**Background**

Music students and teachers want a metronome that lives in the instrument case and needs no battery. Full-size clockwork ones are too big to carry. We need a small mechanical metronome: wound by hand, with a swinging pendulum that the player can follow by eye as well as by ear. It stands on a level table or piano lid, indoors. It is a middle-priced product, so cost matters, but not ahead of keeping time.

**Goals**

- Cover 60 to 208 beats a minute in the 29 steps of the usual metronome scale, each marked on the instrument.
- Keep every step within 3% over a whole wind.
- Run at least 30 minutes at 60 beats on one wind.
- Give a beat that can be heard over quiet playing, from the start of the wind to its end.
- Let one finger change the tempo with no more than 3 N, and hold the setting while it runs.
- Hold the pendulum still for carrying, with no loose parts.

**Constraints**

- Volume: 100,000 a year.
- Size with the pendulum upright: at most 125 mm high, 35 mm wide and 55 mm deep, to suit the accessory pocket of an instrument case.
- Mass: at most 150 g.
- Winding: it must survive 0.2 N·m at the key, also from a player who keeps turning when it is fully wound. Turning the key backwards must do no harm.
- Service: a repairer must be able to take the works out and put them back with ordinary hand tools.
- The maker is a clockwork and small-mechanism factory. Parts must interchange without selective fitting, and the line has time for two individual adjustments per unit at most.

**Design reasoning**

**A one-metre pendulum in a hand-high box**

At 60 beats a minute a full swing takes 2 s, so a plain pendulum would be gT²/4π² = 994 mm long. At 208 it would be 83 mm. Neither the length nor the range fits 125 mm. I therefore put weight on both sides of the pivot: a fixed bob below and a sliding weight above. The two nearly balance, and gravity has little to pull on.

I set the pivot 36 mm above the floor. The rod reaches 70.5 mm above it, to 106.5 mm, and the bob's middle hangs 24.3 mm below. With a 12 g bob, a 4 g weight and a 1.8 g rod, the moment at the slowest mark is 12 × 24.3 − 4 × 57 − 1.8 × 23 ≈ 22 g·mm. The inertia is about 23,000 g·mm², so the equivalent length is about 1,000 mm. With the weight 33.1 mm lower, the same sum gives about 80 mm. The range is there.

The price is sensitivity. A bob 1% too heavy adds 3 g·mm to those 22, which moves the slowest mark by about 6%. No casting holds that, so every pendulum is balanced in a jig by drilling two holes in the bob's back. That is my first individual adjustment.

The slowest marks lie only 0.5 mm apart, so a slip of 0.1 mm costs about 1%. A plain friction slide is too vague. I coin 29 notches in the rod's back, and a leaf spring staked to the weight drops a small pip into them. A lug raised on the rod stops the weight 0.4 mm past the last mark. The grooves on the tempo plate alternate between two columns, because 0.45 mm grooves at 0.5 mm pitch would all but merge in one.

**Which way the barrel lies**

Half an hour at 60 is 1,800 beats. One gear pair of 60 to 10 teeth and an escape wheel of 30 teeth give 6 × 30 = 180 beats a barrel turn, so ten turns are enough. A second gear pair would run longer, but it needs another arbor and a stronger spring.

The barrel gear is 30.6 mm across its teeth. With its axis front to back, in a case at the 35 mm limit with 2.2 mm walls, the room is also 30.6 mm: no clearance. I turn the axis side to side, where the gear uses height and depth instead. The key then comes out of the right wall, 69 mm up.

The mainspring is stainless strip, 0.1 × 2.4 × 1,600 mm. Packed on its 9 mm core it has about 39 coils, and lying against the 12.2 mm radius wall about 23, so some 16 turns are there and I use 12.5. Fully wound it gives 3 N·mm, at 6M/(wt²) = 750 MPa. Over 12.5 turns it loses EI × 2πn/L ≈ 1.9 N·mm, so about 1 N·mm remains.

**Ticking across a right angle**

The escape wheel's axis now crosses the pendulum's at a right angle. An anchor would want them parallel, or an extra pair of bevel gears. I use a disc on the pendulum shaft with one notch, and a wheel with two staggered rows of 15 teeth. A tooth rests on the disc's face while the pendulum swings out and back. When the notch arrives, the tooth's 45° slope pushes the edge aside, and a tooth of the other row lands on the disc: the tick. The push lasts from about 8° before upright to 14° after.

At the end of the wind each beat gets 1 × 2π/180 = 0.035 N·mm of work. Pivots of 0.8 mm lose about 0.12 × 0.21 N × 0.4 mm × 0.77 rad = 0.008 N·mm of it on a 22° swing. Pivots of 2 mm would lose more than half. So the shaft is hardened and ground 420 steel with 0.8 mm ends, in oiled 0.9 mm bores. The resting teeth are undercut by 6°, so that only their tips rub, close to the shaft, and the disc is oiled too.

**Frame, case and processes**

The train runs in two moulded acetal cheeks, which slide into a U-shaped frame of 0.8 mm steel. The frame's lower stirrup holds the pendulum's rear bearing, a turned brass bush. A zinc bridge in front of the plate holds the front pivot, and its legs stop a wild swing at 59.5°. Two M2 screws from behind clamp frame, plate and bridge together at pivot height. The key pushes 33 mm higher, so a rib in the case cradles the frame's top with 0.3 mm of play.

At 100,000 a year, moulds and press tools pay. Case and key dish are ABS. The dish is a separate cup, cemented in, because moulded with the case it would trap the core that leaves through the front. The barrel and its lid are nylon and the escape wheel acetal, since unlike plastics wear better in mesh. Bridge, bob, weight and key are die-cast zinc; the holes in bridge, bob and key are drilled afterwards. Plate, frame, pawl, ratchet, rod, pallet and the weight's leaf spring are stamped. Arbor, shaft, hub, bush and bearing are turned. Screws, rivets, key stud and the escape wheel's pin are bought.

For carrying, the rod's tip is sprung back 3.9 mm and hooked behind a 0.5 mm lip on a tab at the case's top. That bends the rod to about 200 MPa, which 301 strip takes easily.

**Putting it together**

The spring goes into the barrel, then the arbor, lid and ratchet. The cheeks close over the barrel and escape wheel, and this train slides into the frame, where the pawl is already riveted. The plate is laid on, the pallet is held under the escape wheel, and the finished pendulum is passed through plate and pallet bush into the rear bearing. The bridge follows, then its two screws. The works are run, and the pallet's set screw is tightened where the beat is even: my second adjustment. The works slide into the case, four screws hold the plate, and the key screws on last.

**Against the brief**

- *Scale*: met in part. The 29 marks from 60 to 208 are there, but the plate carries no figures; they still have to be printed.
- *Within 3%*: to be tested. I estimate 1.6% either way over a wind for a good movement, but with the scatter of oil, end shake and spring perhaps 8% of units will pass 3% at one end of the scale. A check at 60, 120 and 208 must catch them, and before release closer limits on oil, end shake and spring must bring them inside 3%. The slow marks depend on the oil: with a dry pallet, 60 falls to 58 or lower, so the oil's life and a re-oiling interval have to be worked out.
- *30 minutes at 60*: met by calculation, 12.5 × 180 = 2,250 beats, or 37 minutes.
- *Audible beat*: to be tested. Holes in the plate let the sound out, but the tick softens late in the wind.
- *Setting force*: to be tested. Lifting the pip 0.1 mm out of its notch takes well under 1 N; any preload bent into the leaf adds to that. *Holding the setting*: not shown yet. A seated pip resists about 0.4 N against the weight's 0.04 N, but an error of 1.2° in the leaf's bend can lift it out, so the leaf needs a set preload.
- *Carrying*: the rod hooks in place and nothing is loose. The hook's hold, about 4 N sideways by estimate, is to be tested.
- *Size*: met, 110 × 31 × 49 mm against 125 × 35 × 55 mm.
- *Mass*: met, about 121 g of the 150 g allowed, by adding up the parts.
- *0.2 N·m at the key*: not met yet, because of the pawl; the rest is to be tested. With the spring tight, the gear teeth carry 200/15 = 13.3 N, about 39 MPa in the pinion. The strip pulls 24 N, or 99 MPa. The pawl takes 30 N, but its 0.25 mm strip, only 1.8 mm wide for most of its length, buckles at about 24 N even if its root holds firm, and the spring then runs down. Before release it must be 0.35 mm thick, which gives 24 × (0.35/0.25)³ ≈ 66 N, with rivets to match. Turned backwards, the key unscrews, but after a hard wind the pawl must hold the arbor while it loosens, so this too waits for the thicker strip.
- *Service*: met. The key comes off with its stud, four screws come out, and the works draw forward.
- *Two adjustments*: met, the bob's trim and the beat.
- *No selective fitting*: to be tested. The escape wheel's 0.3 mm end shake can shrink to nothing if three mouldings all go the wrong way, so their length tolerances must together be kept under 0.3 mm.
- *Volume*: the processes suit it. *Cost*: not costed.

Smaller weak spots remain. The cheeks' pegs may be loose in some sets, though the frame holds the cheeks anyway. Only the case's opening, 0.2 mm clear all round, locates the plate before its screws go in, and those screws sit close to the wall. The hub's press fit is only 0.015 mm, so its nickel must stay out of the bore or be allowed for.

design.py (build123d, millimetres) builds the pieces and their assembly, and ends with product, the parts list, where each made piece names the folder of its shop programs. Its other words: bodies: what moves as one, the first standing still; joins: how the copies of a body hold; joints: a tree, each at 0 in the pose drawn; holds_by: the pair that keeps a setting, or hand, or load; flexible: thin and springy; stops: copies that meet at the end of a range; couples: gears, screws, belts and cables; followers: pushed along until they touch; springs: their two ends; order: each copy with the way it comes from, and how far; show: about six seconds of the product at work; bends: pressed aside as the other moves; yearly: how many are made in a year; spec: the ratings, loads, sizes and flows of such a product. Part 1 of 2:

FILE: design.py
from math import acos, atan, cos, degrees, pi, radians, sin, tan

from build123d import *

# The tempo plate's face is y = 0, and the case's middle is x = 0.

# Case
HEIGHT, WIDTH, BACK, WALL, DRAFT = 110, 31, 38.5, 2.2, 1
ARCH_R, ROOF_R, NAPE_R, EDGE_R, BASE_R = 28, 190, 7, 2.8, 1
STEP_Y, STEP_R, RIM_Y, RIM_INSET = 3, 0.6, 0.5, 1.2
FLOOR, SCOOP_R, BELLY_R = 3.3, 33.7, 34.9
FOOT_Z, FOOT_W, FOOT_Y, SOLE_W, SOLE_Y = 1.8, 24, -8, 21, -6.2
TAB_W, TAB_Y, TAB_Z, TAB_H = 7, -3.3, 105.2, 3
PARK_Y, PARK_LIP, PARK_FLANK = -2.3, 0.5, 60  # the tab is a hook, behind whose lip the rod's tip is parked
SCREW_X, SCREW_ZS = 10.4, (6.6, 102.4)
BOSS_D, PILOT_D, PILOT_DEPTH, RIB = 3.5, 1.35, 6.5, 1.2
DISH_D, DISH_DEPTH = 26, 4.2
REST_X, REST_ZS = 11.6, (29, 43)  # ribs that back the plate above and below the bridge
CRADLE_Y, CRADLE_Z, CRADLE_PLAY = 8, 83.4, 0.3  # rib round the frame's top, which takes a hand's force on the key
DISH_SEAT_D, DISH_FLANGE, DISH_WALL, DISH_HOLE = 24.4, 0.9, 1.4, 6.6

# Tempo plate
PLATE_INSET, PLATE_T, PLATE_Z, SHAFT_HOLE, PLATE_HOLE, SCREW_HOLE = 2.4, 1, 3.5, 8, 2.1, 2.4
ROSE_Z, ROSE_RADII, ROSE_HOLE, ROSE_ARC = 18.3, (3.8, 6.6, 9.7), 1.6, 22
TICK_X, TICK_L, TICK_W, TICK_DEPTH = 6, 2.4, 0.45, 0.2
# Beats a minute, and the height of the weight's top edge above the pivot
MARKS = {60: 64.9, 63: 64.4, 66: 63.9, 69: 63.3, 72: 62.7, 76: 61.9, 80: 61.1, 84: 60.3, 88: 59.4, 92: 58.6,
         96: 57.7, 100: 56.8, 104: 55.9, 108: 55, 112: 54.1, 116: 53.2, 120: 52.3, 126: 50.9, 132: 49.5,
         138: 48.1, 144: 46.7, 152: 44.9, 160: 43, 168: 41.2, 176: 39.3, 184: 37.4, 192: 35.6, 200: 33.7, 208: 31.8}

# Bridge
PIVOT_Z = 36
BRIDGE_W, BRIDGE_H, BRIDGE_R = 24.8, 6.4, 1.6
LEG_W, LEG_L, BAR_T, BAR_BOW, SEAM = 4.5, 8.1, 1.9, 0.5, 0.15
BRIDGE_SCREW_X, BRIDGE_TAP, BRIDGE_DRILL = 10, 5, 5.8
PIVOT_D, PIVOT_BORE, PIVOT_BOSS, PIVOT_DEPTH, OIL_SINK = 0.8, 0.9, 0.8, 2, 1.5  # both pivots run in clock oil

# Pendulum: a bob of 12 g and a weight of 4 g beat the marks' tempos; depths are measured forward from the plate
LEAN, SWING, SETTING, LOWEST = 44, 59.5, MARKS[84], 24.7  # the bridge stops both the swing and the weight
ROD_W, ROD_T, ROD_TOP, ROD_BACK = 3, 0.8, 70.5, 5.4
DETENT_L, DETENT_W, DETENT_DEPTH = 1.8, 0.4, 0.15  # a notch in the rod's back for each mark
HIGHEST, LUG_W, LUG_L, LUG_H = MARKS[60] + 0.4, 2, 0.5, 0.4  # a lug on the rod's back stops the weight there
EYE_D, EYE_HOLE, PIN_D = 6, 2.5, 1
TRIM_X, TRIM_D, TRIM_DEPTH = 7, 4, 2.4  # the bob's back is drilled 0 to 4 deep, until the pendulum is in time and hangs plumb
HUB_D, HUB_L, HUB_R, HUB_SLOT, SLOT_W = 7, 4.2, 0.8, 1.4, ROD_W + 0.1
BOB_W, BOB_H, BOB_T, BOB_DROP, BOB_POCKET = 22, 15.3, 7, 24.3, 3
WEIGHT_W, WEIGHT_H, WEIGHT_SIDE, WEIGHT_TIP, WEIGHT_FRONT, WEIGHT_BACK = 13, 17.6, 13.2, 6, 2.3, 1.7
POCKET_W, POCKET_H, POCKET_TOP, POCKET_FLOOR = 10.4, 10.1, 1.3, 0.6  # sets the weight's mass, and so the scale
STUD_X, STUD_Y, STUD_D = 3.4, -3.2, 1.4
LEAF_T, LEAF_GAP, LEAF_BAR, LEAF_W, LEAF_ROOT, LEAF_L = 0.15, 0.15, 3, 2.6, 2.2, 5.5
PIP_AT, PIP_L, PIP_W, PIP_H = 4.8, 1.2, 0.2, 0.15
SHAFT_D, SHAFT_END, PIVOT_L, GRIP, SLIP, END_FLOAT = 2.5, 33.5, 3, 0.015, 0.02, 0.5

# Key
KEY_Y, KEY_Z, KEY_POSE = 18, 69, -3
KEY_HUB_D, KEY_TOP_D, KEY_HUB_X, KEY_WING_X, KEY_TOP_X = 8.3, 5.4, 11.6, 12.5, 14.7
WING_L, WING_H, WING_T, WING_R = 18, 3, 1.6, 1.2
KEY_SEAT_X, KEY_STEM_D = 7.6, 5
KEY_THREAD, KEY_PITCH, KEY_TAP, KEY_DRILL, ARBOR_TAP, ARBOR_DRILL = 2.5, 0.45, 5.2, 5.9, 6.5, 7.5  # M2.5
KEY_STUD_L, KEY_STUD_IN = 10, 4.5  # the stud comes off with the key, so that the movement can be drawn out past the dish

# Escapement: each tooth's tip rests on the pallet, then drives it from 8 degrees before upright to 14 after; the end shake takes 2 off each end.
# The pallet runs in the pivots' clock oil, and the swing falls from 44 to 22 degrees a side as the spring runs down
PALLET_D, PALLET_T, PALLET_BORE, NOTCH_R, NOTCH_ANGLE = 8, 0.3, 3, 2.2, 50
BUSH_BORE, BUSH_D, BUSH_L, BUSH_RIM, COLLAR_D, COLLAR_L = 2, 4.5, 9, 0.35, 6, 4
SET_SCREW_D, SET_SCREW_L = 2, 3  # M2
ESCAPE_TEETH, ESCAPE_R, RIM_R = 15, 12.8, 10.8
TOOTH_W, TOOTH_L, TOOTH_FLAT, TOOTH_SLOPE, TOOTH_RAKE = 2.2, 1.9, 0.8, 1.4, 6
ESCAPE_PIN_D, ESCAPE_PIN_L, THRUST_R, THRUST_COLLAR, THRUST_BOSS, SHAKE = 1.5, 20, 1.3, 0.25, 0.5, 0.3

# Train: 60/10 x 30 teeth give 180 beats a barrel turn; the spring falls from 3 to 1 N mm in 12.5 turns, or 2,250 beats
MODULE, GEAR_TEETH, PINION_TEETH, SHIFT, BACKLASH, GEAR_W, GEAR_RIM = 0.5, 60, 10, 0.4, 0.1, 2.3, 12.5
ESCAPE_Z = KEY_Z - MODULE * (GEAR_TEETH + PINION_TEETH) / 2
BARREL_X, BARREL_R, BARREL_WALL, BARREL_FLOOR, BARREL_ROOM, BARREL_HUB = -9.8, 12.2, 1.3, GEAR_W, 2.8, 3.9
RELIEF_R, RELIEF_W, RELIEF_DEPTH = 3.4, 1.6, 0.5  # ring groove in the left cheek, in which the stub of the barrel's gate runs free
LID_T, LID_R, LID_HUB, LID_HUB_H, BEAD = 0.9, BARREL_R + 0.4, 3.4, 1.5, 0.3
SPRING_T, SPRING_W, SPRING_COILS, HOOK_R, HOOK_L, HOOK_SLOT = 0.1, 2.4, 31, 0.5, 1.3, 1.5
POST_T, POST_W, POST_GAP, LAYER = 1.6, 4, 1.1, SPRING_T + 0.06
JOURNAL_BORE, LID_BORE, PLAY, END_PLAY, CORE_D, FLAT = 4, 5, 0.1, 0.2, 9, 2
RATCHET_R, RATCHET_ROOT, RATCHET_TEETH, RATCHET_T, RATCHET_X = 8, 7, 20, 1.2, 4
PAWL_T, PAWL_R, PAWL_W, PAWL_FOOT, PAWL_TOP, PAWL_TAPER = 0.25, 1, 1.8, 5, 74, (27, 31)
RIVET_D, RIVET_X, RIVET_ZS = 1.5, 2.5, (66.5, 71.5)

# Frame
SHEET, WEB_Y, LIMB_XS, LIMB_ZS = 0.8, 34, (-11.4, 6.6), (45, 84.5)
STIRRUP_X, STIRRUP_H, FLANGE_X = 5.4, 10, 12.8
CHEEK_T, CHEEK_ZS, CHEEK_BOSSES = 1.2, (47, 83), (9, 4)
PILLAR_PITCH, PILLAR_D, PEG_D, PEG_L, PEG_GRIP, SOCKET_D, SOCKET_H = (26.4, 22), 2.8, 1.8, 3, 0.05, 3.8, 2
BEARING_D, BEARING_GRIP, BEARING_FLANGE, BEARING_DEPTH = 3.5, 0.08, 5, 2.35

SLOPE = tan(radians(DRAFT))
SCREWS = [(s * SCREW_X, z) for s in (-1, 1) for z in SCREW_ZS]
INSIDE = (LIMB_XS[0] + CHEEK_T + END_PLAY, LIMB_XS[1] - CHEEK_T - END_PLAY)  # the end of the barrel's hub, and the winding arbor's right shoulder
ESCAPE_XS = (LIMB_XS[0] + CHEEK_T + SHAKE / 2, LIMB_XS[1] - CHEEK_T - THRUST_BOSS - SHAKE / 2)  # the escape wheel's ends
SPRING_X = BARREL_X + BARREL_FLOOR + (BARREL_ROOM - SPRING_W) / 2
CORE_XS = (BARREL_X + BARREL_FLOOR + PLAY, BARREL_X + BARREL_FLOOR + BARREL_ROOM - PLAY)
ESCAPE_PIN_X = (sum(LIMB_XS) - ESCAPE_PIN_L) / 2
SEAT_D, COLLAR_Z = BUSH_BORE - SLIP, COLLAR_L / 2 - BUSH_L
PIP_Y, PIP_IN = -LEAF_ROOT - PIP_AT, (DETENT_W - PIP_W) / 2
LEAF_RISE = (LEAF_GAP + PIP_IN - PIP_H) / PIP_AT
UP = (Align.CENTER, Align.CENTER, Align.MIN)
DOWN = (Align.CENTER, Align.CENTER, Align.MAX)
CUT = Mode.SUBTRACT


def polar(r, angle):
    return r * cos(radians(angle)), r * sin(radians(angle))


def front(y):
    """An upright plane at depth y that faces the player."""
    return Plane.XZ.offset(-y)


def arched(inset, bottom, corner):
    """The case's outline from the front, inset from its sides and roof."""
    with BuildSketch(mode=Mode.PRIVATE) as outline:
        with Locations((0, HEIGHT - ARCH_R)):
            Circle(ARCH_R - inset)
        with Locations((0, bottom)):
            Rectangle(WIDTH, HEIGHT - ARCH_R - bottom, align=(Align.CENTER, Align.MIN))
        Rectangle(WIDTH - 2 * inset, 3 * HEIGHT, mode=Mode.INTERSECT)
        fillet([v for v in outline.vertices() if abs(v.X) > 1], corner)
    return outline.sketch


def turned(points):
    """A solid of revolution about z through (radius, z) or (radius, z, fillet) points."""
    with BuildPart(mode=Mode.PRIVATE) as part:
        with BuildSketch(Plane.XZ) as section:
            Polygon(*[p[:2] for p in points], align=None)
            for r, z, radius in (p for p in points if len(p) == 3):
                fillet(section.vertices().sort_by_distance((r, z, 0))[0], radius)
        revolve(axis=Axis.Z)
    return part.part


def drilled(d, depth, sink=0):
    """A blind hole that runs up from z = 0 and ends in the drill's point; its mouth may be countersunk."""
    mouth = [(sink / 2, 0), (d / 2, (sink - d) / 2)] if sink else [(d / 2, 0)]
    return turned([(0, 0), *mouth, (d / 2, depth), (0, depth + 0.3 * d)])


def bent(points, thickness, radius):
    """The section of a bent strip whose inner face runs counter-clockwise through the points."""
    with BuildSketch(mode=Mode.PRIVATE) as section:
        with BuildLine():
            FilletPolyline(*points, radius=radius)
            offset(amount=thickness, side=Side.RIGHT)
        make_face()
    return section.sketch


def gear(teeth, shift, addendum):
    """Involute teeth of 20 degrees, one of them on +y."""
    pitch = MODULE * teeth / 2
    base, root, tip = pitch * cos(radians(20)), pitch + MODULE * (shift - 1.25), pitch + MODULE * (shift + addendum)
    involute = lambda r: tan(acos(base / r)) - acos(base / r)
    thick = MODULE * (pi / 2 + 2 * shift * tan(radians(20))) - BACKLASH / 2
    half = lambda r: degrees(thick / 2 / pitch + involute(pitch) - involute(max(r, base)))
    radii = (root, pitch, tip)
    with BuildSketch(mode=Mode.PRIVATE) as outline:
        with BuildLine():
            for a in (90 + 360 * k / teeth for k in range(teeth)):
                for side in (-1, 1):
                    ThreePointArc(*[polar(r, a + side * half(r)) for r in radii])
                Line(polar(tip, a - half(tip)), polar(tip, a + half(tip)))
                Line(polar(root, a + half(root)), polar(root, a + 360 / teeth - half(root)))
        make_face()
    return outline.sketch


def case_body(inset, floor):
    """The case's outside, or with an inset its room: it narrows and falls toward the back."""
    half = lambda y: WIDTH / 2 - inset - (y - STEP_Y) * SLOPE
    with BuildPart(mode=Mode.PRIVATE) as body:
        with BuildSketch(Plane.XZ):
            with Locations((0, HEIGHT - ARCH_R)):
                Circle(ARCH_R - inset)
                Rectangle(WIDTH + 2, HEIGHT, align=(Align.CENTER, Align.MAX))
        revolve(axis=Axis((0, 0, HEIGHT - ROOF_R), (-1, 0, 0)), revolution_arc=30)
        with BuildSketch():
            Polygon(*[(s * half(y), y) for s, y in ((-1, STEP_Y), (1, STEP_Y), (1, BACK - inset), (-1, BACK - inset))], align=None)
        extrude(amount=2 * HEIGHT, both=True, mode=Mode.INTERSECT)
        with BuildSketch(Plane.YZ):
            Polygon((0, floor(0)), (2 * BACK, floor(2 * BACK)), (2 * BACK, 2 * HEIGHT), (0, 2 * HEIGHT), align=None)
        extrude(amount=WIDTH, both=True, mode=Mode.INTERSECT)
        fillet(body.faces().sort_by(Axis.Y)[-1].edges().sort_by(Axis.Z)[-1], NAPE_R - inset)
        sides = body.faces().filter_by(GeomType.PLANE).filter_by(lambda f: abs(f.normal_at().X) > 0.9)
        fillet([e for e in sides.edges() if e.center().Y > STEP_Y + 1 and e.center().Z > 2 * FLOOR], EDGE_R - inset)
    return body.part


def dish_seat():
    """The dish lies flush in the drafted right wall."""
    return Pos(WIDTH / 2 - (KEY_Y - STEP_Y) * SLOPE, KEY_Y, KEY_Z) * Rot(0, 0, DRAFT) * Location(Plane.YZ)


def underside_pockets():
    """They core out the lower screw bosses."""
    with BuildPart(mode=Mode.PRIVATE) as pockets:
        for start, depth in ((STEP_Y + 1.5, SCREW_ZS[0] - 2.2), (PILOT_DEPTH + 2.5, SCREW_ZS[0])):
            with BuildSketch():
                with Locations((0, BACK - 3)), GridLocations(2 * SCREW_X + 2.4, 1, 2, 1):
                    RectangleRounded(3, BACK - 3 - start, 1, align=(Align.CENTER, Align.MAX))
            extrude(amount=depth, taper=2)
    return pockets.part


def parking_gap():
    """Sprung back and slid in from the left, the rod's tip climbs a ramp and drops behind the lip."""
    side, crest = ROD_W / 2 + PLAY, PARK_Y + PARK_LIP
    flank = side + PARK_LIP / tan(radians(PARK_FLANK))
    with BuildPart(mode=Mode.PRIVATE) as gap:
        with BuildSketch(Plane.XY.offset(TAB_Z - 1)):
            Polygon((side, 0), (-TAB_W / 2 - 0.5, 0), (-TAB_W / 2 - 0.5, crest - 0.7), (-flank - 0.3, crest), (-flank, crest), (-side, PARK_Y), (side, PARK_Y), align=None)
        extrude(amount=HEIGHT / 4)
    return gap.part


def make_case():
    floor = lambda y: FLOOR + (y - STEP_Y) * SLOPE
    with BuildPart() as room:
        add(case_body(WALL, floor))
        extrude(room.faces().sort_by(Axis.Y)[0], STEP_Y)
        with BuildSketch(Plane.YZ):
            Polygon((FOOT_Y, floor(FOOT_Y)), (STEP_Y, FLOOR), (STEP_Y, 2 * FLOOR), (FOOT_Y, 2 * FLOOR), align=None)
        extrude(amount=WIDTH / 2 - WALL, both=True)
        with Locations(front(BACK - WALL) * Pos(0, PIVOT_Z)):  # the scoop that clears the bob
            scoop = Cone(SCOOP_R - (BACK - WALL) * SLOPE, SCOOP_R + (1 - FOOT_Y) * SLOPE, BACK - WALL + 1 - FOOT_Y, align=UP, mode=Mode.PRIVATE)
        add(scoop & Box(WIDTH - 4 * WALL, 3 * BACK, 4 * FLOOR, mode=Mode.PRIVATE))
    with BuildPart() as case:
        add(case_body(0, lambda y: 0))
        fillet([e for e in case.edges().group_by(Axis.Z)[0] if e.center().Y > STEP_Y + 1], BASE_R)
        fillet(case.faces().sort_by(Axis.Y)[0].edges(), STEP_R)
        with BuildSketch(front(STEP_Y)):
            add(arched(RIM_INSET, FOOT_Z, BASE_R))
        extrude(amount=STEP_Y - RIM_Y)
        half = WIDTH / 2 - WALL
        with BuildSketch(Plane.XY.offset(FOOT_Z)) as foot:
            Polygon((-FOOT_W / 2, FOOT_Y), (FOOT_W / 2, FOOT_Y), (half, RIM_Y), (-half, RIM_Y), align=None)
            fillet(foot.vertices().group_by(Axis.Y)[0], 2)
        extrude(amount=FLOOR - FOOT_Z)
        with BuildSketch(front(RIM_Y)):
            with Locations((0, PIVOT_Z)):
                Circle(BELLY_R)
            Rectangle(WIDTH, 2 * FOOT_Z, mode=Mode.INTERSECT)
        extrude(amount=RIM_Y - FOOT_Y)
        with BuildSketch() as sole:
            Polygon((-SOLE_W / 2, SOLE_Y), (SOLE_W / 2, SOLE_Y), (FOOT_W / 2, STEP_Y + 1), (-FOOT_W / 2, STEP_Y + 1), align=None)
            fillet(sole.vertices().group_by(Axis.Y)[0], 1.5)
        extrude(amount=FOOT_Z)
        add(room.part, mode=CUT)
        # Screw bosses (blocks in the lower corners, posts tied to the side walls above), the plate's rests and the frame's cradle
        with BuildPart(mode=Mode.PRIVATE) as inside:
            with BuildSketch(front(PLATE_T)):
                with Locations((SCREW_X - BOSS_D / 2, SCREW_ZS[0] + BOSS_D / 2)):
                    RectangleRounded(2 * BOSS_D, 3 * BOSS_D, BOSS_D / 2, align=(Align.MIN, Align.MAX))
                with Locations((SCREW_X, SCREW_ZS[1])):
                    Circle(BOSS_D / 2)
                with Locations((SCREW_X, SCREW_ZS[1]), *[(REST_X, z) for z in REST_ZS]):
                    Rectangle(BOSS_D, RIB, align=(Align.MIN, Align.CENTER))
                mirror(about=Plane.YZ)
            extrude(amount=PLATE_T - BACK, taper=-DRAFT / 2)
            with BuildSketch(front(CRADLE_Y)):
                with Locations((0, CRADLE_Z)):
                    Rectangle(WIDTH, RIB)
            extrude(amount=CRADLE_Y - BACK, taper=-DRAFT / 2)
            with BuildSketch(front(WEB_Y + SHEET + CRADLE_PLAY)):
                with Locations((sum(LIMB_XS) / 2, CRADLE_Z)):
                    Rectangle(LIMB_XS[1] - LIMB_XS[0] + 2 * (SHEET + CRADLE_PLAY), 3 * RIB)
            extrude(amount=WEB_Y, taper=-DRAFT / 2, mode=CUT)
            with BuildSketch(front(TAB_Y)):  # the tab at the top runs out into the roof
                with Locations((0, TAB_Z + TAB_H / 2)):
                    RectangleRounded(TAB_W, TAB_H, 0.4)
            extrude(amount=TAB_Y - BACK, taper=-DRAFT / 2)
            fillet(inside.faces().sort_by(Axis.Y)[0].edges(), 0.35)
            limit = case_body(RIM_INSET + 0.3, lambda y: FOOT_Z + 0.3)
            add(limit + extrude(limit.faces().sort_by(Axis.Y)[0], STEP_Y - TAB_Y, mode=Mode.PRIVATE), mode=Mode.INTERSECT)
        add(inside.part)
        with Locations(front(PLATE_T)), Locations(*SCREWS):
            Cone(PILOT_D / 2 - 0.06, PILOT_D / 2, PILOT_DEPTH, align=DOWN, mode=CUT)
        add(underside_pockets(), mode=CUT)
        add(parking_gap(), mode=CUT)
        with Locations(dish_seat()):
            CounterBoreHole(DISH_SEAT_D / 2, DISH_D / 2 + PLAY, DISH_FLANGE, WALL + 0.5)
    return case.part


def make_dish():
    """A cup of its own, cemented into the wall."""
    rim, low = DISH_D / 2, -DISH_DEPTH - DISH_WALL
    seat = DISH_SEAT_D / 2 - 0.1
    return turned([(DISH_HOLE / 2, low), (seat - 0.8, low, 2.4), (seat, -DISH_FLANGE), (rim, -DISH_FLANGE), (rim, 0),
                   (rim - 2, 0, 2), (rim - 3, -DISH_DEPTH, 1.6), (DISH_HOLE / 2, -DISH_DEPTH)])


def ticks():
    """The marks' grooves alternate between the right and the left column."""
    with BuildPart(mode=Mode.PRIVATE) as grooves:
        with BuildSketch(Plane.XY.offset(PLATE_T)):
            with Locations(*[(TICK_X * (-1) ** k, PIVOT_Z + height) for k, height in enumerate(MARKS.values())]):
                Rectangle(TICK_L, TICK_W)
        extrude(amount=-TICK_DEPTH, taper=45)
    return grooves.part


def plate_blank():
    inner, middle, outer = ROSE_RADII
    with BuildSketch(mode=Mode.PRIVATE) as blank:
        add(arched(PLATE_INSET, PLATE_Z, 0.6))
        with Locations((0, TAB_Z - 0.3)):
            RectangleRounded(TAB_W + 1, 2 * TAB_H, 0.6, align=(Align.CENTER, Align.MIN), mode=CUT)
        with Locations((0, PIVOT_Z)):
            Circle(SHAFT_HOLE / 2, mode=CUT)
        with Locations(*SCREWS):
            Circle(PLATE_HOLE / 2, mode=CUT)
        with Locations((-BRIDGE_SCREW_X, PIVOT_Z), (BRIDGE_SCREW_X, PIVOT_Z)):
            Circle(SCREW_HOLE / 2, mode=CUT)
        with Locations((0, ROSE_Z)):  # five-fold rosette of sound holes
            with PolarLocations(inner, 5, -90):
                Circle(ROSE_HOLE / 2, mode=CUT)
            with PolarLocations(outer, 5, 90):
                Circle(ROSE_HOLE / 2, mode=CUT)
            with PolarLocations(0, 5, 90):
                SlotArc(Edge.make_circle(middle, start_angle=-ROSE_ARC / 2, end_angle=ROSE_ARC / 2), ROSE_HOLE, mode=CUT)
    return blank.sketch


def make_plate():
    with BuildPart() as plate:
        extrude(plate_blank(), PLATE_T, dir=(0, 0, 1))
        add(ticks(), mode=CUT)
    return plate.part

def make_bridge(drill=True):
    with BuildPart() as bridge:
        with BuildSketch(Plane.XY.offset(LEG_L)):
            RectangleRounded(BRIDGE_W, BRIDGE_H, BRIDGE_R)
        extrude(amount=BAR_T + BAR_BOW + 1, taper=1.5)
        bow = BRIDGE_W**2 / 8 / BAR_BOW
        with Locations((0, 0, LEG_L + BAR_T + BAR_BOW - bow)):
            Cylinder(bow, 2 * BRIDGE_H, rotation=(90, 0, 0), mode=Mode.INTERSECT)
        fillet(bridge.faces().sort_by(Axis.Z)[-1].edges(), 0.5)
        with BuildSketch(Plane.XY.offset(LEG_L)) as legs:
            RectangleRounded(BRIDGE_W - 2 * SEAM, BRIDGE_H - 2 * SEAM, BRIDGE_R - SEAM)
            Rectangle(BRIDGE_W - 2 * SEAM - 2 * LEG_W, BRIDGE_H, mode=CUT)
            fillet(legs.vertices().sort_by(lambda v: abs(v.X))[:4], 0.5)
        extrude(amount=-LEG_L, taper=0.7)
        with Locations((0, 0, LEG_L)):
            Cone(1.5, 1.8, PIVOT_BOSS, align=DOWN)  # the front bearing
        if drill:
            with Locations((0, 0, LEG_L - PIVOT_BOSS)):
                add(drilled(PIVOT_BORE, PIVOT_DEPTH, OIL_SINK), mode=CUT)
            with Locations((-BRIDGE_SCREW_X, 0), (BRIDGE_SCREW_X, 0)):
                add(drilled(1.6, BRIDGE_DRILL), mode=CUT)
                Cylinder(1, BRIDGE_TAP, align=UP, mode=CUT)  # M2
    return bridge.part


def make_frame():
    left, right = LIMB_XS
    with BuildPart() as frame:
        with BuildSketch(Plane.XY.offset(LIMB_ZS[0])):
            add(bent([(right, PLATE_T), (right, WEB_Y), (left, WEB_Y), (left, PLATE_T)], SHEET, SHEET))
        extrude(amount=LIMB_ZS[1] - LIMB_ZS[0], dir=(0, 0, 1))
        with BuildSketch(Plane.XY.offset(PIVOT_Z)):  # the stirrup that carries the pendulum's rear bearing
            add(bent([(STIRRUP_X, PLATE_T + 2 * SHEET), (STIRRUP_X, WEB_Y), (0, WEB_Y)], SHEET, SHEET))
            add(bent([(STIRRUP_X + SHEET, KEY_Y), (STIRRUP_X + SHEET, PLATE_T + SHEET), (FLANGE_X, PLATE_T + SHEET)], SHEET, SHEET))
            mirror(about=Plane.YZ)
        extrude(amount=STIRRUP_H / 2, both=True)
        with BuildSketch(front(WEB_Y)):
            with Locations((0, PIVOT_Z)):
                Rectangle(2 * (STIRRUP_X - SHEET), LIMB_ZS[0] - PIVOT_Z, align=(Align.CENTER, Align.MIN))
        extrude(amount=-SHEET)
        with BuildSketch(Plane.YZ):  # slots for the cheeks' bosses
            for z, d in zip((KEY_Z, ESCAPE_Z), CHEEK_BOSSES):
                with Locations((0, z)):
                    SlotCenterToCenter(2 * KEY_Y, d + PLAY)
        extrude(amount=WIDTH, both=True, mode=CUT)
        with BuildSketch(Plane.XZ):
            with Locations((0, PIVOT_Z)):
                Circle(BEARING_D / 2)
            with Locations((-BRIDGE_SCREW_X, PIVOT_Z), (BRIDGE_SCREW_X, PIVOT_Z)):
                Circle(SCREW_HOLE / 2)
            with Locations(*[(RIVET_X, z) for z in RIVET_ZS]):
                Circle((RIVET_D + PLAY) / 2)
        extrude(amount=-BACK, mode=CUT)
    return frame.part


def cheek_plate():
    """Carries one end of both arbors, and reaches to the tempo plate, which keeps its bosses in the limb's slots.
    Its origin is on the winding arbor, at the limb's inner face."""
    with BuildPart(mode=Mode.PRIVATE) as cheek:
        with BuildSketch():
            with Locations((PLATE_T + PLAY - KEY_Y, CHEEK_ZS[0] - KEY_Z)):
                RectangleRounded(WEB_Y - SHEET - PLATE_T - PLAY, CHEEK_ZS[1] - CHEEK_ZS[0], 1, align=Align.MIN)
        extrude(amount=-CHEEK_T)
        for y, boss, bore in zip((0, ESCAPE_Z - KEY_Z), CHEEK_BOSSES, (JOURNAL_BORE, ESCAPE_PIN_D + PLAY)):
            with Locations((0, y)):
                Cylinder(boss / 2, SHEET, align=UP)
                Hole(bore / 2)
    return cheek.part


def make_right_cheek():
    with BuildPart() as cheek:
        add(cheek_plate())
        with Locations((0, ESCAPE_Z - KEY_Z, -CHEEK_T)):  # the escape wheel's thrust boss, which keeps that wheel's gate off the cheek
            Cylinder(THRUST_R, THRUST_BOSS, align=DOWN)
            Hole((ESCAPE_PIN_D + PLAY) / 2)
        with Locations((0, 0, -CHEEK_T)), GridLocations(*PILLAR_PITCH, 2, 2):
            Cone(SOCKET_D / 2 - 0.05, SOCKET_D / 2, SOCKET_H, align=DOWN)
        with GridLocations(*PILLAR_PITCH, 2, 2):
            Hole(PEG_D / 2)
    return cheek.part


def make_left_cheek():
    """Its four pillars hold both cheeks out against the limbs, and set the arbors' end play."""
    top, peg = LIMB_XS[1] - LIMB_XS[0] - CHEEK_T - SOCKET_H, (PEG_D + PEG_GRIP) / 2
    with BuildPart() as cheek:
        add(cheek_plate().mirror(Plane.XY))
        with BuildSketch(Plane.XZ) as groove:  # the barrel's hub runs on the land inside this groove
            with Locations((RELIEF_R, CHEEK_T)):
                Trapezoid(RELIEF_W, RELIEF_DEPTH, 80, rotation=180, align=(Align.CENTER, Align.MIN))
            fillet(groove.vertices().group_by(Axis.Y)[0], 0.3)
        revolve(axis=Axis.Z, mode=CUT)
        with GridLocations(*PILLAR_PITCH, 2, 2):
            add(turned([(0, CHEEK_T), (PILLAR_D / 2, CHEEK_T), (PILLAR_D / 2 - 0.15, top), (peg, top), (peg, top + PEG_L - 0.4), (peg - 0.2, top + PEG_L), (0, top + PEG_L)]))
    return cheek.part


def bearing_outline():
    """(radius, z) of the pendulum's rear bearing from its mouth to its back; z = 0 is the web's back."""
    seat, mouth = (BEARING_D + BEARING_GRIP) / 2, WEB_Y + SHEET - SHAFT_END + PIVOT_L - END_FLOAT
    return [(seat - 0.3, mouth), (seat, SHEET + 0.4), (seat, 0), (BEARING_FLANGE / 2, 0), (BEARING_FLANGE / 2, -SHEET)]


def make_bearing():
    """A bush with a knurled seat; the shaft's point runs in the cone of its blind bore."""
    outline = bearing_outline()
    with BuildPart() as bearing:
        add(turned([(0, outline[0][1]), *outline, (0, outline[-1][1])]))
        with Locations(Pos(0, 0, outline[0][1]) * Rot(180, 0, 0)):
            add(drilled(PIVOT_BORE, BEARING_DEPTH, OIL_SINK), mode=CUT)
    return bearing.part


def pawl_tip():
    """The root of the ratchet tooth that the pawl lies in, as (y, z)."""
    y, z = polar(RATCHET_ROOT, -90 + 360 / RATCHET_TEETH)
    return KEY_Y + y, KEY_Z + z


def pawl_plan():
    """(x, y) round the pawl's blade from its root: wide through the bend, narrow beside the escape wheel."""
    left, right, tip = RIVET_X - PAWL_FOOT / 2, RIVET_X + PAWL_FOOT / 2, pawl_tip()[0]
    return [(left, PAWL_TAPER[1]), (right - PAWL_W, PAWL_TAPER[0]), (right - PAWL_W, tip), (right, tip)]


def make_pawl():
    """A strip that stands against the ratchet's teeth from the frame's web."""
    tip_y, tip_z = pawl_tip()
    with BuildPart() as pawl:
        with BuildSketch(Plane.YZ.offset(RIVET_X)):
            add(bent([(tip_y, tip_z), (WEB_Y - PAWL_T, tip_z), (WEB_Y - PAWL_T, PAWL_TOP)], PAWL_T, PAWL_R))
        extrude(amount=PAWL_FOOT / 2, both=True)
        with BuildSketch():
            Polygon(*pawl_plan(), (RIVET_X + PAWL_FOOT / 2, BACK), (RIVET_X - PAWL_FOOT / 2, BACK), align=None)
        extrude(amount=HEIGHT, mode=Mode.INTERSECT)
        with Locations(front(WEB_Y)), Locations(*[(RIVET_X, z) for z in RIVET_ZS]):
            Hole((RIVET_D + PLAY) / 2)
    return pawl.part


def make_ratchet():
    with BuildPart() as ratchet:
        with BuildSketch():
            angles = [-90 + 360 * k / RATCHET_TEETH for k in range(RATCHET_TEETH)]
            Polygon(*[p for a in angles for p in (polar(RATCHET_R, a - 2), polar(RATCHET_R, a), polar(RATCHET_ROOT, a))], align=None)
        extrude(amount=RATCHET_T)
        with BuildSketch():  # D-shaped bore
            Circle(LID_BORE / 2)
            with Locations((FLAT + PLAY / 2, 0)):
                Rectangle(LID_BORE, LID_BORE, align=(Align.MIN, Align.CENTER), mode=CUT)
        extrude(amount=RATCHET_T, mode=CUT)
    return ratchet.part


def make_arbor():
    journal, shank, core, start = (JOURNAL_BORE - PLAY) / 2, (LID_BORE - PLAY) / 2, CORE_D / 2, LIMB_XS[0] - SHEET
    with BuildPart() as arbor:
        add(turned([(0, start), (journal - 0.3, start), (journal, start + 0.3), (journal, CORE_XS[0]), (core, CORE_XS[0]), (core, CORE_XS[1]),
                    (shank, CORE_XS[1]), (shank, INSIDE[1]), (journal, INSIDE[1]), (journal, KEY_SEAT_X - 0.15), (journal - 0.15, KEY_SEAT_X), (0, KEY_SEAT_X)]))
        with Locations(Pos(0, 0, KEY_SEAT_X) * Rot(180, 0, 0)):  # thread for the key's stud
            add(drilled(KEY_THREAD - KEY_PITCH, ARBOR_DRILL), mode=CUT)
            Cylinder(KEY_THREAD / 2, ARBOR_TAP, align=UP, mode=CUT)
        with Locations((LID_BORE / 2, SPRING_T / 2 - HOOK_R, BARREL_X)):  # slot for the mainspring's hook
            Box(CORE_D, HOOK_SLOT, 2 * BARREL_ROOM, align=(Align.MIN, Align.MAX, Align.MIN), mode=CUT)
        with Locations((FLAT, 0, RATCHET_X)):  # flat that drives the ratchet
            Box(CORE_D, CORE_D, 2 * RATCHET_T, align=(Align.MIN, Align.CENTER, Align.MIN), mode=CUT)
    return arbor.part


def spring_radii():
    """The radius of each half coil of the mainspring, from the arbor outward."""
    first, last = CORE_D / 2 + HOOK_R, BARREL_R - HOOK_R
    step = (last - first) / (2 * SPRING_COILS - 2)
    return [first + k * step for k in range(2 * SPRING_COILS - 1)]


def spring_wrap():
    """The straights of the mainspring's outer end. It goes right round the barrel's post and under itself, so that its pull clamps its tail."""
    long, short = (size + SPRING_T - 2 * HOOK_R for size in (POST_W, POST_T))
    return long / 2 + LAYER, short + LAYER, long + LAYER, short, long, short


def make_mainspring():
    *sides, tail = spring_wrap()
    with BuildPart() as spring:
        with BuildSketch():
            with BuildLine():
                ends = []
                for side in (-SPRING_T / 2, SPRING_T / 2):
                    start = Line((CORE_D / 2 - HOOK_L, -HOOK_R - side), (CORE_D / 2, -HOOK_R - side))
                    path = JernArc(start @ 1, start % 1, HOOK_R + side, 90)
                    for r in spring_radii():
                        path = JernArc(path @ 1, path % 1, r + side, 180)
                    for length in sides:
                        path = Line(path @ 1, path @ 1 + (path % 1) * length)
                        path = JernArc(path @ 1, path % 1, HOOK_R - side, -90)
                    ends.append((start @ 0, Line(path @ 1, path @ 1 + (path % 1) * tail) @ 1))
                for pair in zip(*ends):
                    Line(*pair)
            make_face()
        extrude(amount=SPRING_W, dir=(0, 0, 1))
    return spring.part


def make_barrel():
    """A drum on the side of the drive gear; the lid snaps in behind a bead."""
    seat, web = BARREL_FLOOR + BARREL_ROOM, BARREL_FLOOR - BARREL_WALL
    top, bore, outer = seat + LID_T + 0.7, JOURNAL_BORE / 2, BARREL_R + BARREL_WALL
    with BuildPart() as barrel:
        with BuildSketch():
            add(gear(GEAR_TEETH, -SHIFT, 1))
            Circle(outer - 0.5, mode=CUT)
        extrude(amount=GEAR_W, dir=(0, 0, 1))
        add(turned([(bore, -0.2), (BARREL_HUB, -0.2), (BARREL_HUB + 0.1, web, 0.4), (GEAR_RIM - 0.1, web, 0.4), (GEAR_RIM, 0), (outer + 0.1, 0), (outer + 0.1, BARREL_FLOOR),
                    (outer, top), (LID_R, top), (LID_R - BEAD, top - 0.4), (LID_R - BEAD, top - 0.5), (LID_R, seat + LID_T), (LID_R, seat),
                    (BARREL_R + 0.05, seat), (BARREL_R, BARREL_FLOOR, 0.3), (bore, BARREL_FLOOR)]))
        with Locations((0, 0, BARREL_FLOOR)):  # the mainspring's post stands in a gap in the wall
            Box(outer + 0.3, POST_W + 2 * POST_GAP, top, align=(Align.MAX, Align.CENTER, Align.MIN), mode=CUT)
        with BuildSketch(Plane.XY.offset(BARREL_FLOOR)):
            with Locations((-spring_radii()[-1] - LAYER - (SPRING_T + POST_T) / 2, 0)):
                RectangleRounded(POST_T, POST_W, HOOK_R - SPRING_T / 2)
        extrude(amount=BARREL_ROOM)
    return barrel.part


def make_lid():
    bore = LID_BORE / 2
    return turned([(bore, 0), (LID_R - 0.2, 0), (LID_R - 0.02, 0.2), (LID_R - 0.02, LID_T), (LID_HUB + 0.1, LID_T), (LID_HUB, LID_HUB_H), (bore, LID_HUB_H)])


def make_escape_wheel():
    """Pinion, sleeve and wheel in one; the two rows of teeth lie on either side of z = 0."""
    pinion_end, web = BARREL_X + GEAR_W + 0.9, 0.7
    left, right = ESCAPE_XS
    pinion_start = left + THRUST_COLLAR
    with BuildPart() as wheel:
        add(turned([(0, left), (THRUST_R, left), (THRUST_R, pinion_end), (3.2, pinion_end), (3.3, -web, 0.4), (RIM_R - 1.2, -web, 0.4), (RIM_R - 1.1, -TOOTH_W), (RIM_R, -TOOTH_W),
                    (RIM_R, TOOTH_W), (RIM_R - 1.1, TOOTH_W), (RIM_R - 1.2, web, 0.4), (2.6, web, 0.4), (2.5, right), (0, right)]))
        with BuildSketch(Plane.XY.offset(pinion_start)):
            add(gear(PINION_TEETH, SHIFT, 0.9), rotation=180 / PINION_TEETH)
        extrude(amount=pinion_end - pinion_start, dir=(0, 0, 1))
        with BuildPart(mode=Mode.PRIVATE) as tooth:  # rests on its flat, and gives the impulse with its slope
            with BuildSketch(Plane.XZ.offset(RIM_R - 0.5)):
                Polygon((0, 0), (0, TOOTH_FLAT), (-TOOTH_SLOPE, TOOTH_W), (-TOOTH_L, TOOTH_W), (-TOOTH_L, 0), align=None)
            extrude(amount=ESCAPE_R - RIM_R + 0.5, dir=(0, -1, 0))
            with BuildSketch():  # the flat is undercut, so that only its tip rubs on the pallet
                Polygon((0, -ESCAPE_R), (0, 0), (-ESCAPE_R * tan(radians(TOOTH_RAKE)), 0), align=None)
            extrude(amount=TOOTH_W, mode=CUT)
        with PolarLocations(0, ESCAPE_TEETH):
            add(tooth.part)
        with PolarLocations(0, ESCAPE_TEETH, 180 / ESCAPE_TEETH):
            add(tooth.part.mirror(Plane.XY))
        Hole(ESCAPE_PIN_D / 2)
    return wheel.part


def make_key(drill=True):
    with BuildPart() as key:
        add(turned([(0, KEY_SEAT_X), (KEY_STEM_D / 2, KEY_SEAT_X), (KEY_STEM_D / 2 + 0.1, KEY_HUB_X), (KEY_HUB_D / 2 - 0.05, KEY_HUB_X),
                    (KEY_HUB_D / 2, KEY_WING_X), (KEY_TOP_D / 2, KEY_TOP_X), (0, KEY_TOP_X)]))
        with BuildPart() as wing:
            with BuildSketch(Plane.XY.offset(KEY_WING_X)):
                Rectangle(WING_L, WING_T)
            extrude(amount=WING_H, taper=2)
            fillet(wing.edges().filter_by(Axis.Y).group_by(Axis.Z)[-1], WING_R)
            fillet([e for e in wing.edges() if e.center().Z > KEY_WING_X + 1 and abs(e.center().Y) > WING_T / 4], WING_T / 3)
        if drill:
            with Locations((0, 0, KEY_SEAT_X)):
                add(drilled(KEY_THREAD - KEY_PITCH, KEY_DRILL), mode=CUT)
                Cylinder(KEY_THREAD / 2, KEY_TAP, align=UP, mode=CUT)
    return key.part


def shaft_outline():
    """(radius, z) of the pendulum shaft from its rear point to its front pivot; the pallet's bush lies against its shoulder."""
    body, seat, pin, pivot = (d / 2 for d in (SHAFT_D + GRIP, SEAT_D, PIN_D, PIVOT_D))
    neck, shoulder, step, tip = PIVOT_L - SHAFT_END, BUSH_RIM - KEY_Y, ROD_BACK + ROD_T + 0.4, LEG_L - PIVOT_BOSS + PIVOT_DEPTH - END_FLOAT
    return [(0.15, -SHAFT_END), (pivot, 0.25 - SHAFT_END), (pivot, neck), (seat - 0.3, neck), (seat, neck + 0.3), (seat, shoulder), (body, shoulder),
            (body, ROD_BACK - 0.4), (body - 0.15, ROD_BACK), (pin, ROD_BACK), (pin, step), (pivot, step), (pivot, tip - 0.2), (pivot - 0.2, tip)]


def make_shaft():
    outline = shaft_outline()
    return turned([(0, outline[0][1]), *outline, (0, outline[-1][1])])


def make_hub(staked=True):
    """Its origin is on the floor of the slot that takes the rod."""
    r, low = HUB_D / 2, HUB_SLOT - HUB_L
    with BuildPart() as hub:
        add(turned([(SHAFT_D / 2, low), (r, low, HUB_R), (r, HUB_SLOT), (SHAFT_D / 2, HUB_SLOT)]))
        Box(SLOT_W, HUB_D, HUB_SLOT, align=UP, mode=CUT)
        if staked:  # a punch drives a lug from each lip over the rod
            with Locations((0, 0, ROD_T)), GridLocations(SLOT_W - 0.5, 1, 2, 1):
                Box(0.5, 2.4, 0.3, align=UP)
            with Locations((0, 0, HUB_SLOT)), GridLocations(SLOT_W + 0.5, 1, 2, 1):
                Box(0.5, 2.4, 0.3, align=DOWN, mode=CUT)
    return hub.part


def detent_places():
    return [(0, height + STUD_Y + PIP_Y) for height in MARKS.values()]


def make_rod(staked=True):
    """Its origin is on the pivot, on its back; the eye at its lower end lies inside the bob."""
    with BuildPart() as rod:
        with BuildSketch():
            with Locations((0, (ROD_TOP - BOB_DROP) / 2)):
                SlotOverall(ROD_TOP + BOB_DROP, ROD_W, rotation=90)
            Circle((PIN_D + PLAY) / 2, mode=CUT)
            with Locations((0, -BOB_DROP)):
                Circle(EYE_D / 2)
                Circle(EYE_HOLE / 2, mode=CUT)
        extrude(amount=ROD_T)
        with BuildSketch():
            with Locations(*detent_places()):
                Rectangle(DETENT_L, DETENT_W)
        extrude(amount=DETENT_DEPTH, taper=45, mode=CUT)
        if staked:  # a chisel raises the lug that the weight spring's bar meets
            with Locations((0, HIGHEST + STUD_Y + LEAF_BAR / 2)):
                Box(LUG_W, LUG_L, LUG_H, align=(Align.CENTER, Align.MIN, Align.MAX))
                with Locations((0, LUG_L)):
                    Box(LUG_W, 2 * LUG_L, LUG_H / 2, align=(Align.CENTER, Align.MIN, Align.MIN), mode=CUT)
    return rod.part


def stud(d, length, head_d, head_h, staked):
    """A stud that stands down from z = 0: peened over beyond its length, or as cast with the same volume."""
    if staked:
        return turned([(0, 0), (0, -length - head_h), (head_d / 2, -length - head_h), (head_d / 2, -length), (d / 2, -length), (d / 2, 0)])
    length += head_h * (head_d / d) ** 2
    return turned([(0, 0), (0, -length), (d / 2, -length), (d / 2, 0)])


def bob_body():
    with BuildPart(mode=Mode.PRIVATE) as body:
        with BuildSketch(Plane.XY.offset(-BOB_POCKET)):
            SlotOverall(BOB_W, BOB_H)
        extrude(amount=BOB_T, taper=1)
        fillet(body.faces().sort_by(Axis.Z)[-1].edges(), 0.5)
    return body.part


def make_bob(staked=True, drill=True):
    """Its origin is at its middle, on the floor of the pocket that takes the rod's eye."""
    with BuildPart() as bob:
        add(bob_body())
        with BuildSketch():
            Circle(EYE_D / 2 + PLAY)
        extrude(amount=-BOB_POCKET, taper=-3, mode=CUT)
        with BuildSketch():
            Rectangle(SLOT_W, BOB_H, align=(Align.CENTER, Align.MIN))
        extrude(amount=-BOB_POCKET, taper=-2, mode=CUT)
        add(stud(EYE_HOLE - PLAY / 2, ROD_T, 3.8, 0.7, staked))
        if drill:
            with Locations((-TRIM_X, 0, -BOB_POCKET), (TRIM_X, 0, -BOB_POCKET)):
                add(drilled(TRIM_D, TRIM_DEPTH), mode=CUT)
    return bob.part


def weight_body():
    w = WEIGHT_W / 2
    with BuildPart(mode=Mode.PRIVATE) as body:
        with BuildSketch(Plane.XY.offset(-WEIGHT_BACK)):
            Polygon((w, 0), (-w, 0), (-w, -WEIGHT_SIDE), (-WEIGHT_TIP / 2, -WEIGHT_H), (WEIGHT_TIP / 2, -WEIGHT_H), (w, -WEIGHT_SIDE), align=None)
        extrude(amount=WEIGHT_BACK + WEIGHT_FRONT, taper=1.2)
        fillet(body.edges().filter_by(lambda e: abs((e % 0).Z) > 0.9), 0.6)
        fillet(body.faces().sort_by(Axis.Z)[-1].edges(), 0.35)
    return body.part

def make_weight(staked=True):
    """Its origin is on its top edge, on the floor of the groove that the rod runs in."""
    ledge = ROD_T + LEAF_GAP
    with BuildPart() as weight:
        add(weight_body())
        with BuildSketch(Plane.XY.offset(POCKET_FLOOR)):
            with Locations((0, -POCKET_TOP)):
                RectangleRounded(POCKET_W, POCKET_H, 0.6, align=(Align.CENTER, Align.MAX))
        extrude(amount=-POCKET_FLOOR - WEIGHT_BACK, taper=-3, mode=CUT)
        with BuildSketch(Plane.XY.offset(-ledge)):  # ledges for the spring, in the pocket's upper corners
            with Locations((0, STUD_Y + 0.6)), GridLocations(2 * STUD_X + 0.7, 1, 2, 1):
                RectangleRounded(3.6, 3.9, 0.6)
        extrude(amount=ledge + POCKET_FLOOR, taper=-3)
        with BuildSketch():
            Rectangle(ROD_W + 2 * PLAY, 3 * WEIGHT_H)
        extrude(amount=-WEIGHT_BACK, taper=-2, mode=CUT)
        with Locations((-STUD_X, STUD_Y, -ledge), (STUD_X, STUD_Y, -ledge)):
            add(stud(STUD_D, LEAF_T, 2.1, 0.4, staked))
    return weight.part


def leaf_bar():
    with BuildSketch(mode=Mode.PRIVATE) as bar:
        RectangleRounded(2 * STUD_X + LEAF_BAR, LEAF_BAR, 0.5)
        with GridLocations(2 * STUD_X, 1, 2, 1):
            Circle((STUD_D + PLAY) / 2, mode=CUT)
    return bar.sketch


def make_leaf():
    """Its bar keeps the weight on the rod; its tongue presses the rod into the groove, and a pip on it drops into the notches."""
    with BuildPart() as leaf:
        with BuildSketch(Plane.YZ):
            add(bent([(-LEAF_ROOT - LEAF_L, LEAF_L * LEAF_RISE), (-LEAF_ROOT, 0), (0, 0)], LEAF_T, 4 * LEAF_T))
        extrude(amount=LEAF_W / 2, both=True)
        extrude(leaf_bar(), -LEAF_T)
        tongue = Plane(Pos(0, PIP_Y, PIP_AT * LEAF_RISE) * Rot(-degrees(atan(LEAF_RISE)), 0, 0))
        for depth, mode in ((0, Mode.ADD), (LEAF_T, CUT)):  # the pip, and the hollow behind it
            with BuildSketch(tongue.offset(PIP_H - depth)):
                Rectangle(PIP_L, PIP_W)
            extrude(amount=-PIP_H - LEAF_T / 2, taper=-45, mode=mode)
    return leaf.part


def make_pallet():
    with BuildPart() as pallet:
        with BuildSketch() as outline:
            Circle(PALLET_D / 2)
            Polygon((0, 0), polar(PALLET_D, 90 - NOTCH_ANGLE / 2), polar(PALLET_D, 90 + NOTCH_ANGLE / 2), align=None, mode=CUT)
            Circle(NOTCH_R)
            fillet([v for v in outline.vertices() if v.Y > 1], 0.3)
            Circle(PALLET_BORE / 2, mode=CUT)
        extrude(amount=PALLET_T)
    return pallet.part


def bush_outline(staked=True):
    """(radius, z) of the pallet's bush; its spigot is rolled over the pallet."""
    bore, spigot, rim = BUSH_BORE / 2, (PALLET_BORE - 0.04) / 2, PALLET_BORE / 2 + BUSH_RIM
    tall = BUSH_RIM * (rim**2 - bore**2) / (spigot**2 - bore**2)
    end = [(spigot, PALLET_T), (rim, PALLET_T), (rim, PALLET_T + BUSH_RIM)] if staked else [(spigot, PALLET_T + tall)]
    return [(bore, -BUSH_L), (COLLAR_D / 2, -BUSH_L), (COLLAR_D / 2, COLLAR_L - BUSH_L), (BUSH_D / 2, COLLAR_L - BUSH_L), (BUSH_D / 2, 0),
            (spigot, 0), *end, (bore, end[-1][1])]


def make_bush(staked=True):
    """It slips on the shaft; its set screw points down, where a key reaches it to set the beat."""
    with BuildPart() as bush:
        add(turned(bush_outline(staked)))
        with Locations(Pos(0, 0, COLLAR_Z) * Rot(90, 0, 0)):
            Cylinder(SET_SCREW_D / 2, COLLAR_D, align=UP, mode=CUT)
    return bush.part


def make_grub(d, length, socket=0):
    """A headless screw, with or without a hexagon socket."""
    with BuildPart() as screw:
        Cylinder(d / 2, length, align=DOWN)
        chamfer(screw.edges().sort_by(Axis.Z)[0], 0.12 * d)
        if socket:
            with BuildSketch():
                RegularPolygon(socket / 2, 6, major_radius=False)
            extrude(amount=-0.4 * length, mode=CUT)
    return screw.part


def make_screw(d, length, point, head_d, head_h):
    """A pan-head screw with a cross recess."""
    with BuildPart() as screw:
        add(turned([(0, -length), (max(d / 2 - point, 0.2), -length), (d / 2, point - length), (d / 2, 0), (head_d / 2, 0), (head_d / 2, head_h, 0.7 * head_h), (0, head_h)]))
        with BuildSketch(Plane.XZ, Plane.YZ):
            Polygon((-0.6 * d, head_h), (-0.3, 0.3), (0.3, 0.3), (0.6 * d, head_h), align=None)
        extrude(amount=0.25, both=True, mode=CUT)
    return screw.part


def make_rivet():
    grip = SHEET + PAWL_T
    return turned([(0, -grip - 0.9), (1.3, -grip - 0.9, 0.85), (1.3, -grip), (RIVET_D / 2, -grip), (RIVET_D / 2, 0), (1.3, 0), (1.3, 0.9, 0.85), (0, 0.9)])


def make_escape_pin():
    with BuildPart() as pin:
        Cylinder(ESCAPE_PIN_D / 2, ESCAPE_PIN_L, align=UP)
        chamfer(pin.edges().filter_by(GeomType.CIRCLE), 0.15)
    return pin.part


def across(x, z):
    """An axis of the train, which runs from left to right."""
    return Pos(x, KEY_Y, z) * Location(Plane.YZ)


def on_pendulum(height, forward):
    return Location(Plane.XZ) * Pos(0, PIVOT_Z) * Rot(0, 0, LEAN) * Pos(0, height, forward)


def at(place):
    return [round(v, 3) for v in place.position]


if __name__ == "__main__":
    rivet = make_rivet()
    plate_screw, frame_screw = make_screw(1.7, 6, 1.36, 3.2, 1.4), make_screw(2, 6, 0.24, 4, 1.6)
    assembly = Compound(children=[
        Location() * make_case(),  # Case-1
        dish_seat() * make_dish(),  # Key dish-1
        Location(front(PLATE_T)) * make_plate(),  # Tempo plate-1
        *[Location(front(0)) * Pos(x, z) * plate_screw for x, z in SCREWS],  # Plate screw
        Location(front(0)) * Pos(0, PIVOT_Z) * make_bridge(),  # Bridge-1
        Location() * make_frame(),  # Frame-1
        *[Pos(s * BRIDGE_SCREW_X, PLATE_T + SHEET, PIVOT_Z) * Rot(-90, 0, 0) * frame_screw for s in (-1, 1)],  # Frame screw
        across(LIMB_XS[0], KEY_Z) * make_left_cheek(),  # Left cheek-1
        across(LIMB_XS[1], KEY_Z) * make_right_cheek(),  # Right cheek-1
        Location(front(WEB_Y + SHEET)) * Pos(0, PIVOT_Z) * make_bearing(),  # Rear bearing-1
        Location() * make_pawl(),  # Pawl-1
        *[Location(front(WEB_Y - PAWL_T)) * Pos(RIVET_X, z) * rivet for z in RIVET_ZS],  # Rivet
        across(0, KEY_Z) * make_arbor(),  # Winding arbor-1
        across(RATCHET_X, KEY_Z) * make_ratchet(),  # Ratchet wheel-1
        across(0, KEY_Z) * Rot(0, 0, KEY_POSE) * make_key(),  # Key-1
        across(KEY_SEAT_X + KEY_STUD_IN, KEY_Z) * make_grub(KEY_THREAD, KEY_STUD_L),  # Key stud-1
        across(SPRING_X, KEY_Z) * make_mainspring(),  # Mainspring-1
        across(BARREL_X, KEY_Z) * make_barrel(),  # Barrel-1
        across(BARREL_X + BARREL_FLOOR + BARREL_ROOM, KEY_Z) * make_lid(),  # Barrel lid-1
        across(0, ESCAPE_Z) * make_escape_wheel(),  # Escape wheel-1
        across(ESCAPE_PIN_X, ESCAPE_Z) * make_escape_pin(),  # Escape arbor-1
        on_pendulum(0, 0) * make_shaft(),  # Pendulum shaft-1
        on_pendulum(0, ROD_BACK) * make_hub(),  # Rod hub-1
        on_pendulum(0, ROD_BACK) * make_rod(),  # Pendulum rod-1
        on_pendulum(-BOB_DROP, ROD_BACK + ROD_T) * make_bob(),  # Bob-1
        on_pendulum(SETTING, ROD_BACK + ROD_T) * make_weight(),  # Sliding weight-1
        on_pendulum(SETTING + STUD_Y, ROD_BACK - LEAF_GAP) * make_leaf(),  # Weight spring-1
        on_pendulum(0, -KEY_Y - PALLET_T) * make_pallet(),  # Pallet-1
        on_pendulum(0, -KEY_Y - PALLET_T) * make_bush(),  # Pallet bush-1
        on_pendulum(-SEAT_D / 2 - SET_SCREW_L, COLLAR_Z - KEY_Y - PALLET_T) * Rot(90, 0, 0) * make_grub(SET_SCREW_D, SET_SCREW_L, 0.9),  # Set screw-1
    ])

ALONG_ROD = [-sin(radians(LEAN)), 0, cos(radians(LEAN))]
product = {
    "name": "Miniature mechanical metronome",
    "yearly": 100000,
    "pieces": {
        "Case": {"folder": "case", "material": "ABS", "finish": "white plastic"},
        "Key dish": {"folder": "dish", "material": "ABS", "finish": "white plastic"},
        "Tempo plate": {"folder": "plate", "material": "steel DC01", "finish": "zinc steel"},
        "Plate screw": {"bought": "TAPPING 1.7x6"},
        "Bridge": {"folder": "bridge", "material": "zinc", "finish": "chrome"},
        "Frame": {"folder": "frame", "material": "steel DC01", "finish": "zinc steel"},
        "Frame screw": {"bought": "ISO7045 M2x6"},  # locked with lacquer
        "Left cheek": {"folder": "left_cheek", "material": "acetal (POM)", "finish": "black plastic"},
        "Right cheek": {"folder": "right_cheek", "material": "acetal (POM)", "finish": "black plastic"},
        "Rear bearing": {"folder": "bearing", "material": "brass C360", "finish": "brass"},
        "Pawl": {"folder": "pawl", "material": "spring steel", "finish": "blackened steel", "flexible": True},
        "Rivet": {"bought": "RIVET 1.5x1.05"},
        "Winding arbor": {"folder": "arbor", "material": "free-cutting steel 11SMnPb30", "finish": "nickel",
                          "threads": [{"male": False, "d": KEY_THREAD, "pitch": KEY_PITCH, "from": [0, 0, KEY_SEAT_X], "to": [0, 0, KEY_SEAT_X - ARBOR_TAP]}]},
        "Ratchet wheel": {"folder": "ratchet", "material": "spring steel", "finish": "blackened steel"},
        "Key": {"folder": "key", "material": "zinc", "finish": "nickel",
                "threads": [{"male": False, "d": KEY_THREAD, "pitch": KEY_PITCH, "from": [0, 0, KEY_SEAT_X], "to": [0, 0, KEY_SEAT_X + KEY_TAP]}]},
        "Key stud": {"bought": "ROD M2.5x10"},  # locked in the key with lacquer
        "Mainspring": {"folder": "mainspring", "material": "stainless spring steel 301", "finish": "stainless steel", "flexible": True},
        "Barrel": {"folder": "barrel", "material": "PA6", "finish": "#e8e2cc plastic"},
        "Barrel lid": {"folder": "lid", "material": "PA6", "finish": "#e8e2cc plastic"},
        "Escape wheel": {"folder": "escape_wheel", "material": "acetal (POM)", "finish": "white plastic"},
        "Escape arbor": {"bought": "ISO2338 1.5x20"},
        "Pendulum shaft": {"folder": "shaft", "material": "stainless steel 420", "finish": "stainless steel"},
        "Rod hub": {"folder": "hub", "material": "brass C260", "finish": "nickel"},
        "Pendulum rod": {"folder": "rod", "material": "stainless spring steel 301", "finish": "stainless steel"},
        "Bob": {"folder": "bob", "material": "zinc", "finish": "zinc"},
        "Sliding weight": {"folder": "weight", "material": "zinc", "finish": "chrome"},
        "Weight spring": {"folder": "leaf", "material": "stainless spring steel 301", "finish": "stainless steel", "flexible": True},
        "Pallet": {"folder": "pallet", "material": "stainless spring steel 301", "finish": "stainless steel"},
        "Pallet bush": {"folder": "bush", "material": "brass C260", "finish": "brass"},
        "Set screw": {"bought": "ISO4026 M2x3"},
    },
    "bodies": {
        "case": ["Case-1"],
        "winder": ["Winding arbor-1", "Ratchet wheel-1", "Key-1", "Key stud-1"],
        "barrel": ["Barrel-1", "Barrel lid-1", "Mainspring-1"],  # the spring's inner end turns with the winder
        "escape wheel": ["Escape wheel-1", "Escape arbor-1"],
        "pendulum": ["Pendulum shaft-1", "Rod hub-1", "Pendulum rod-1", "Bob-1", "Pallet-1", "Pallet bush-1", "Set screw-1"],
        "weight": ["Sliding weight-1", "Weight spring-1"],
    },
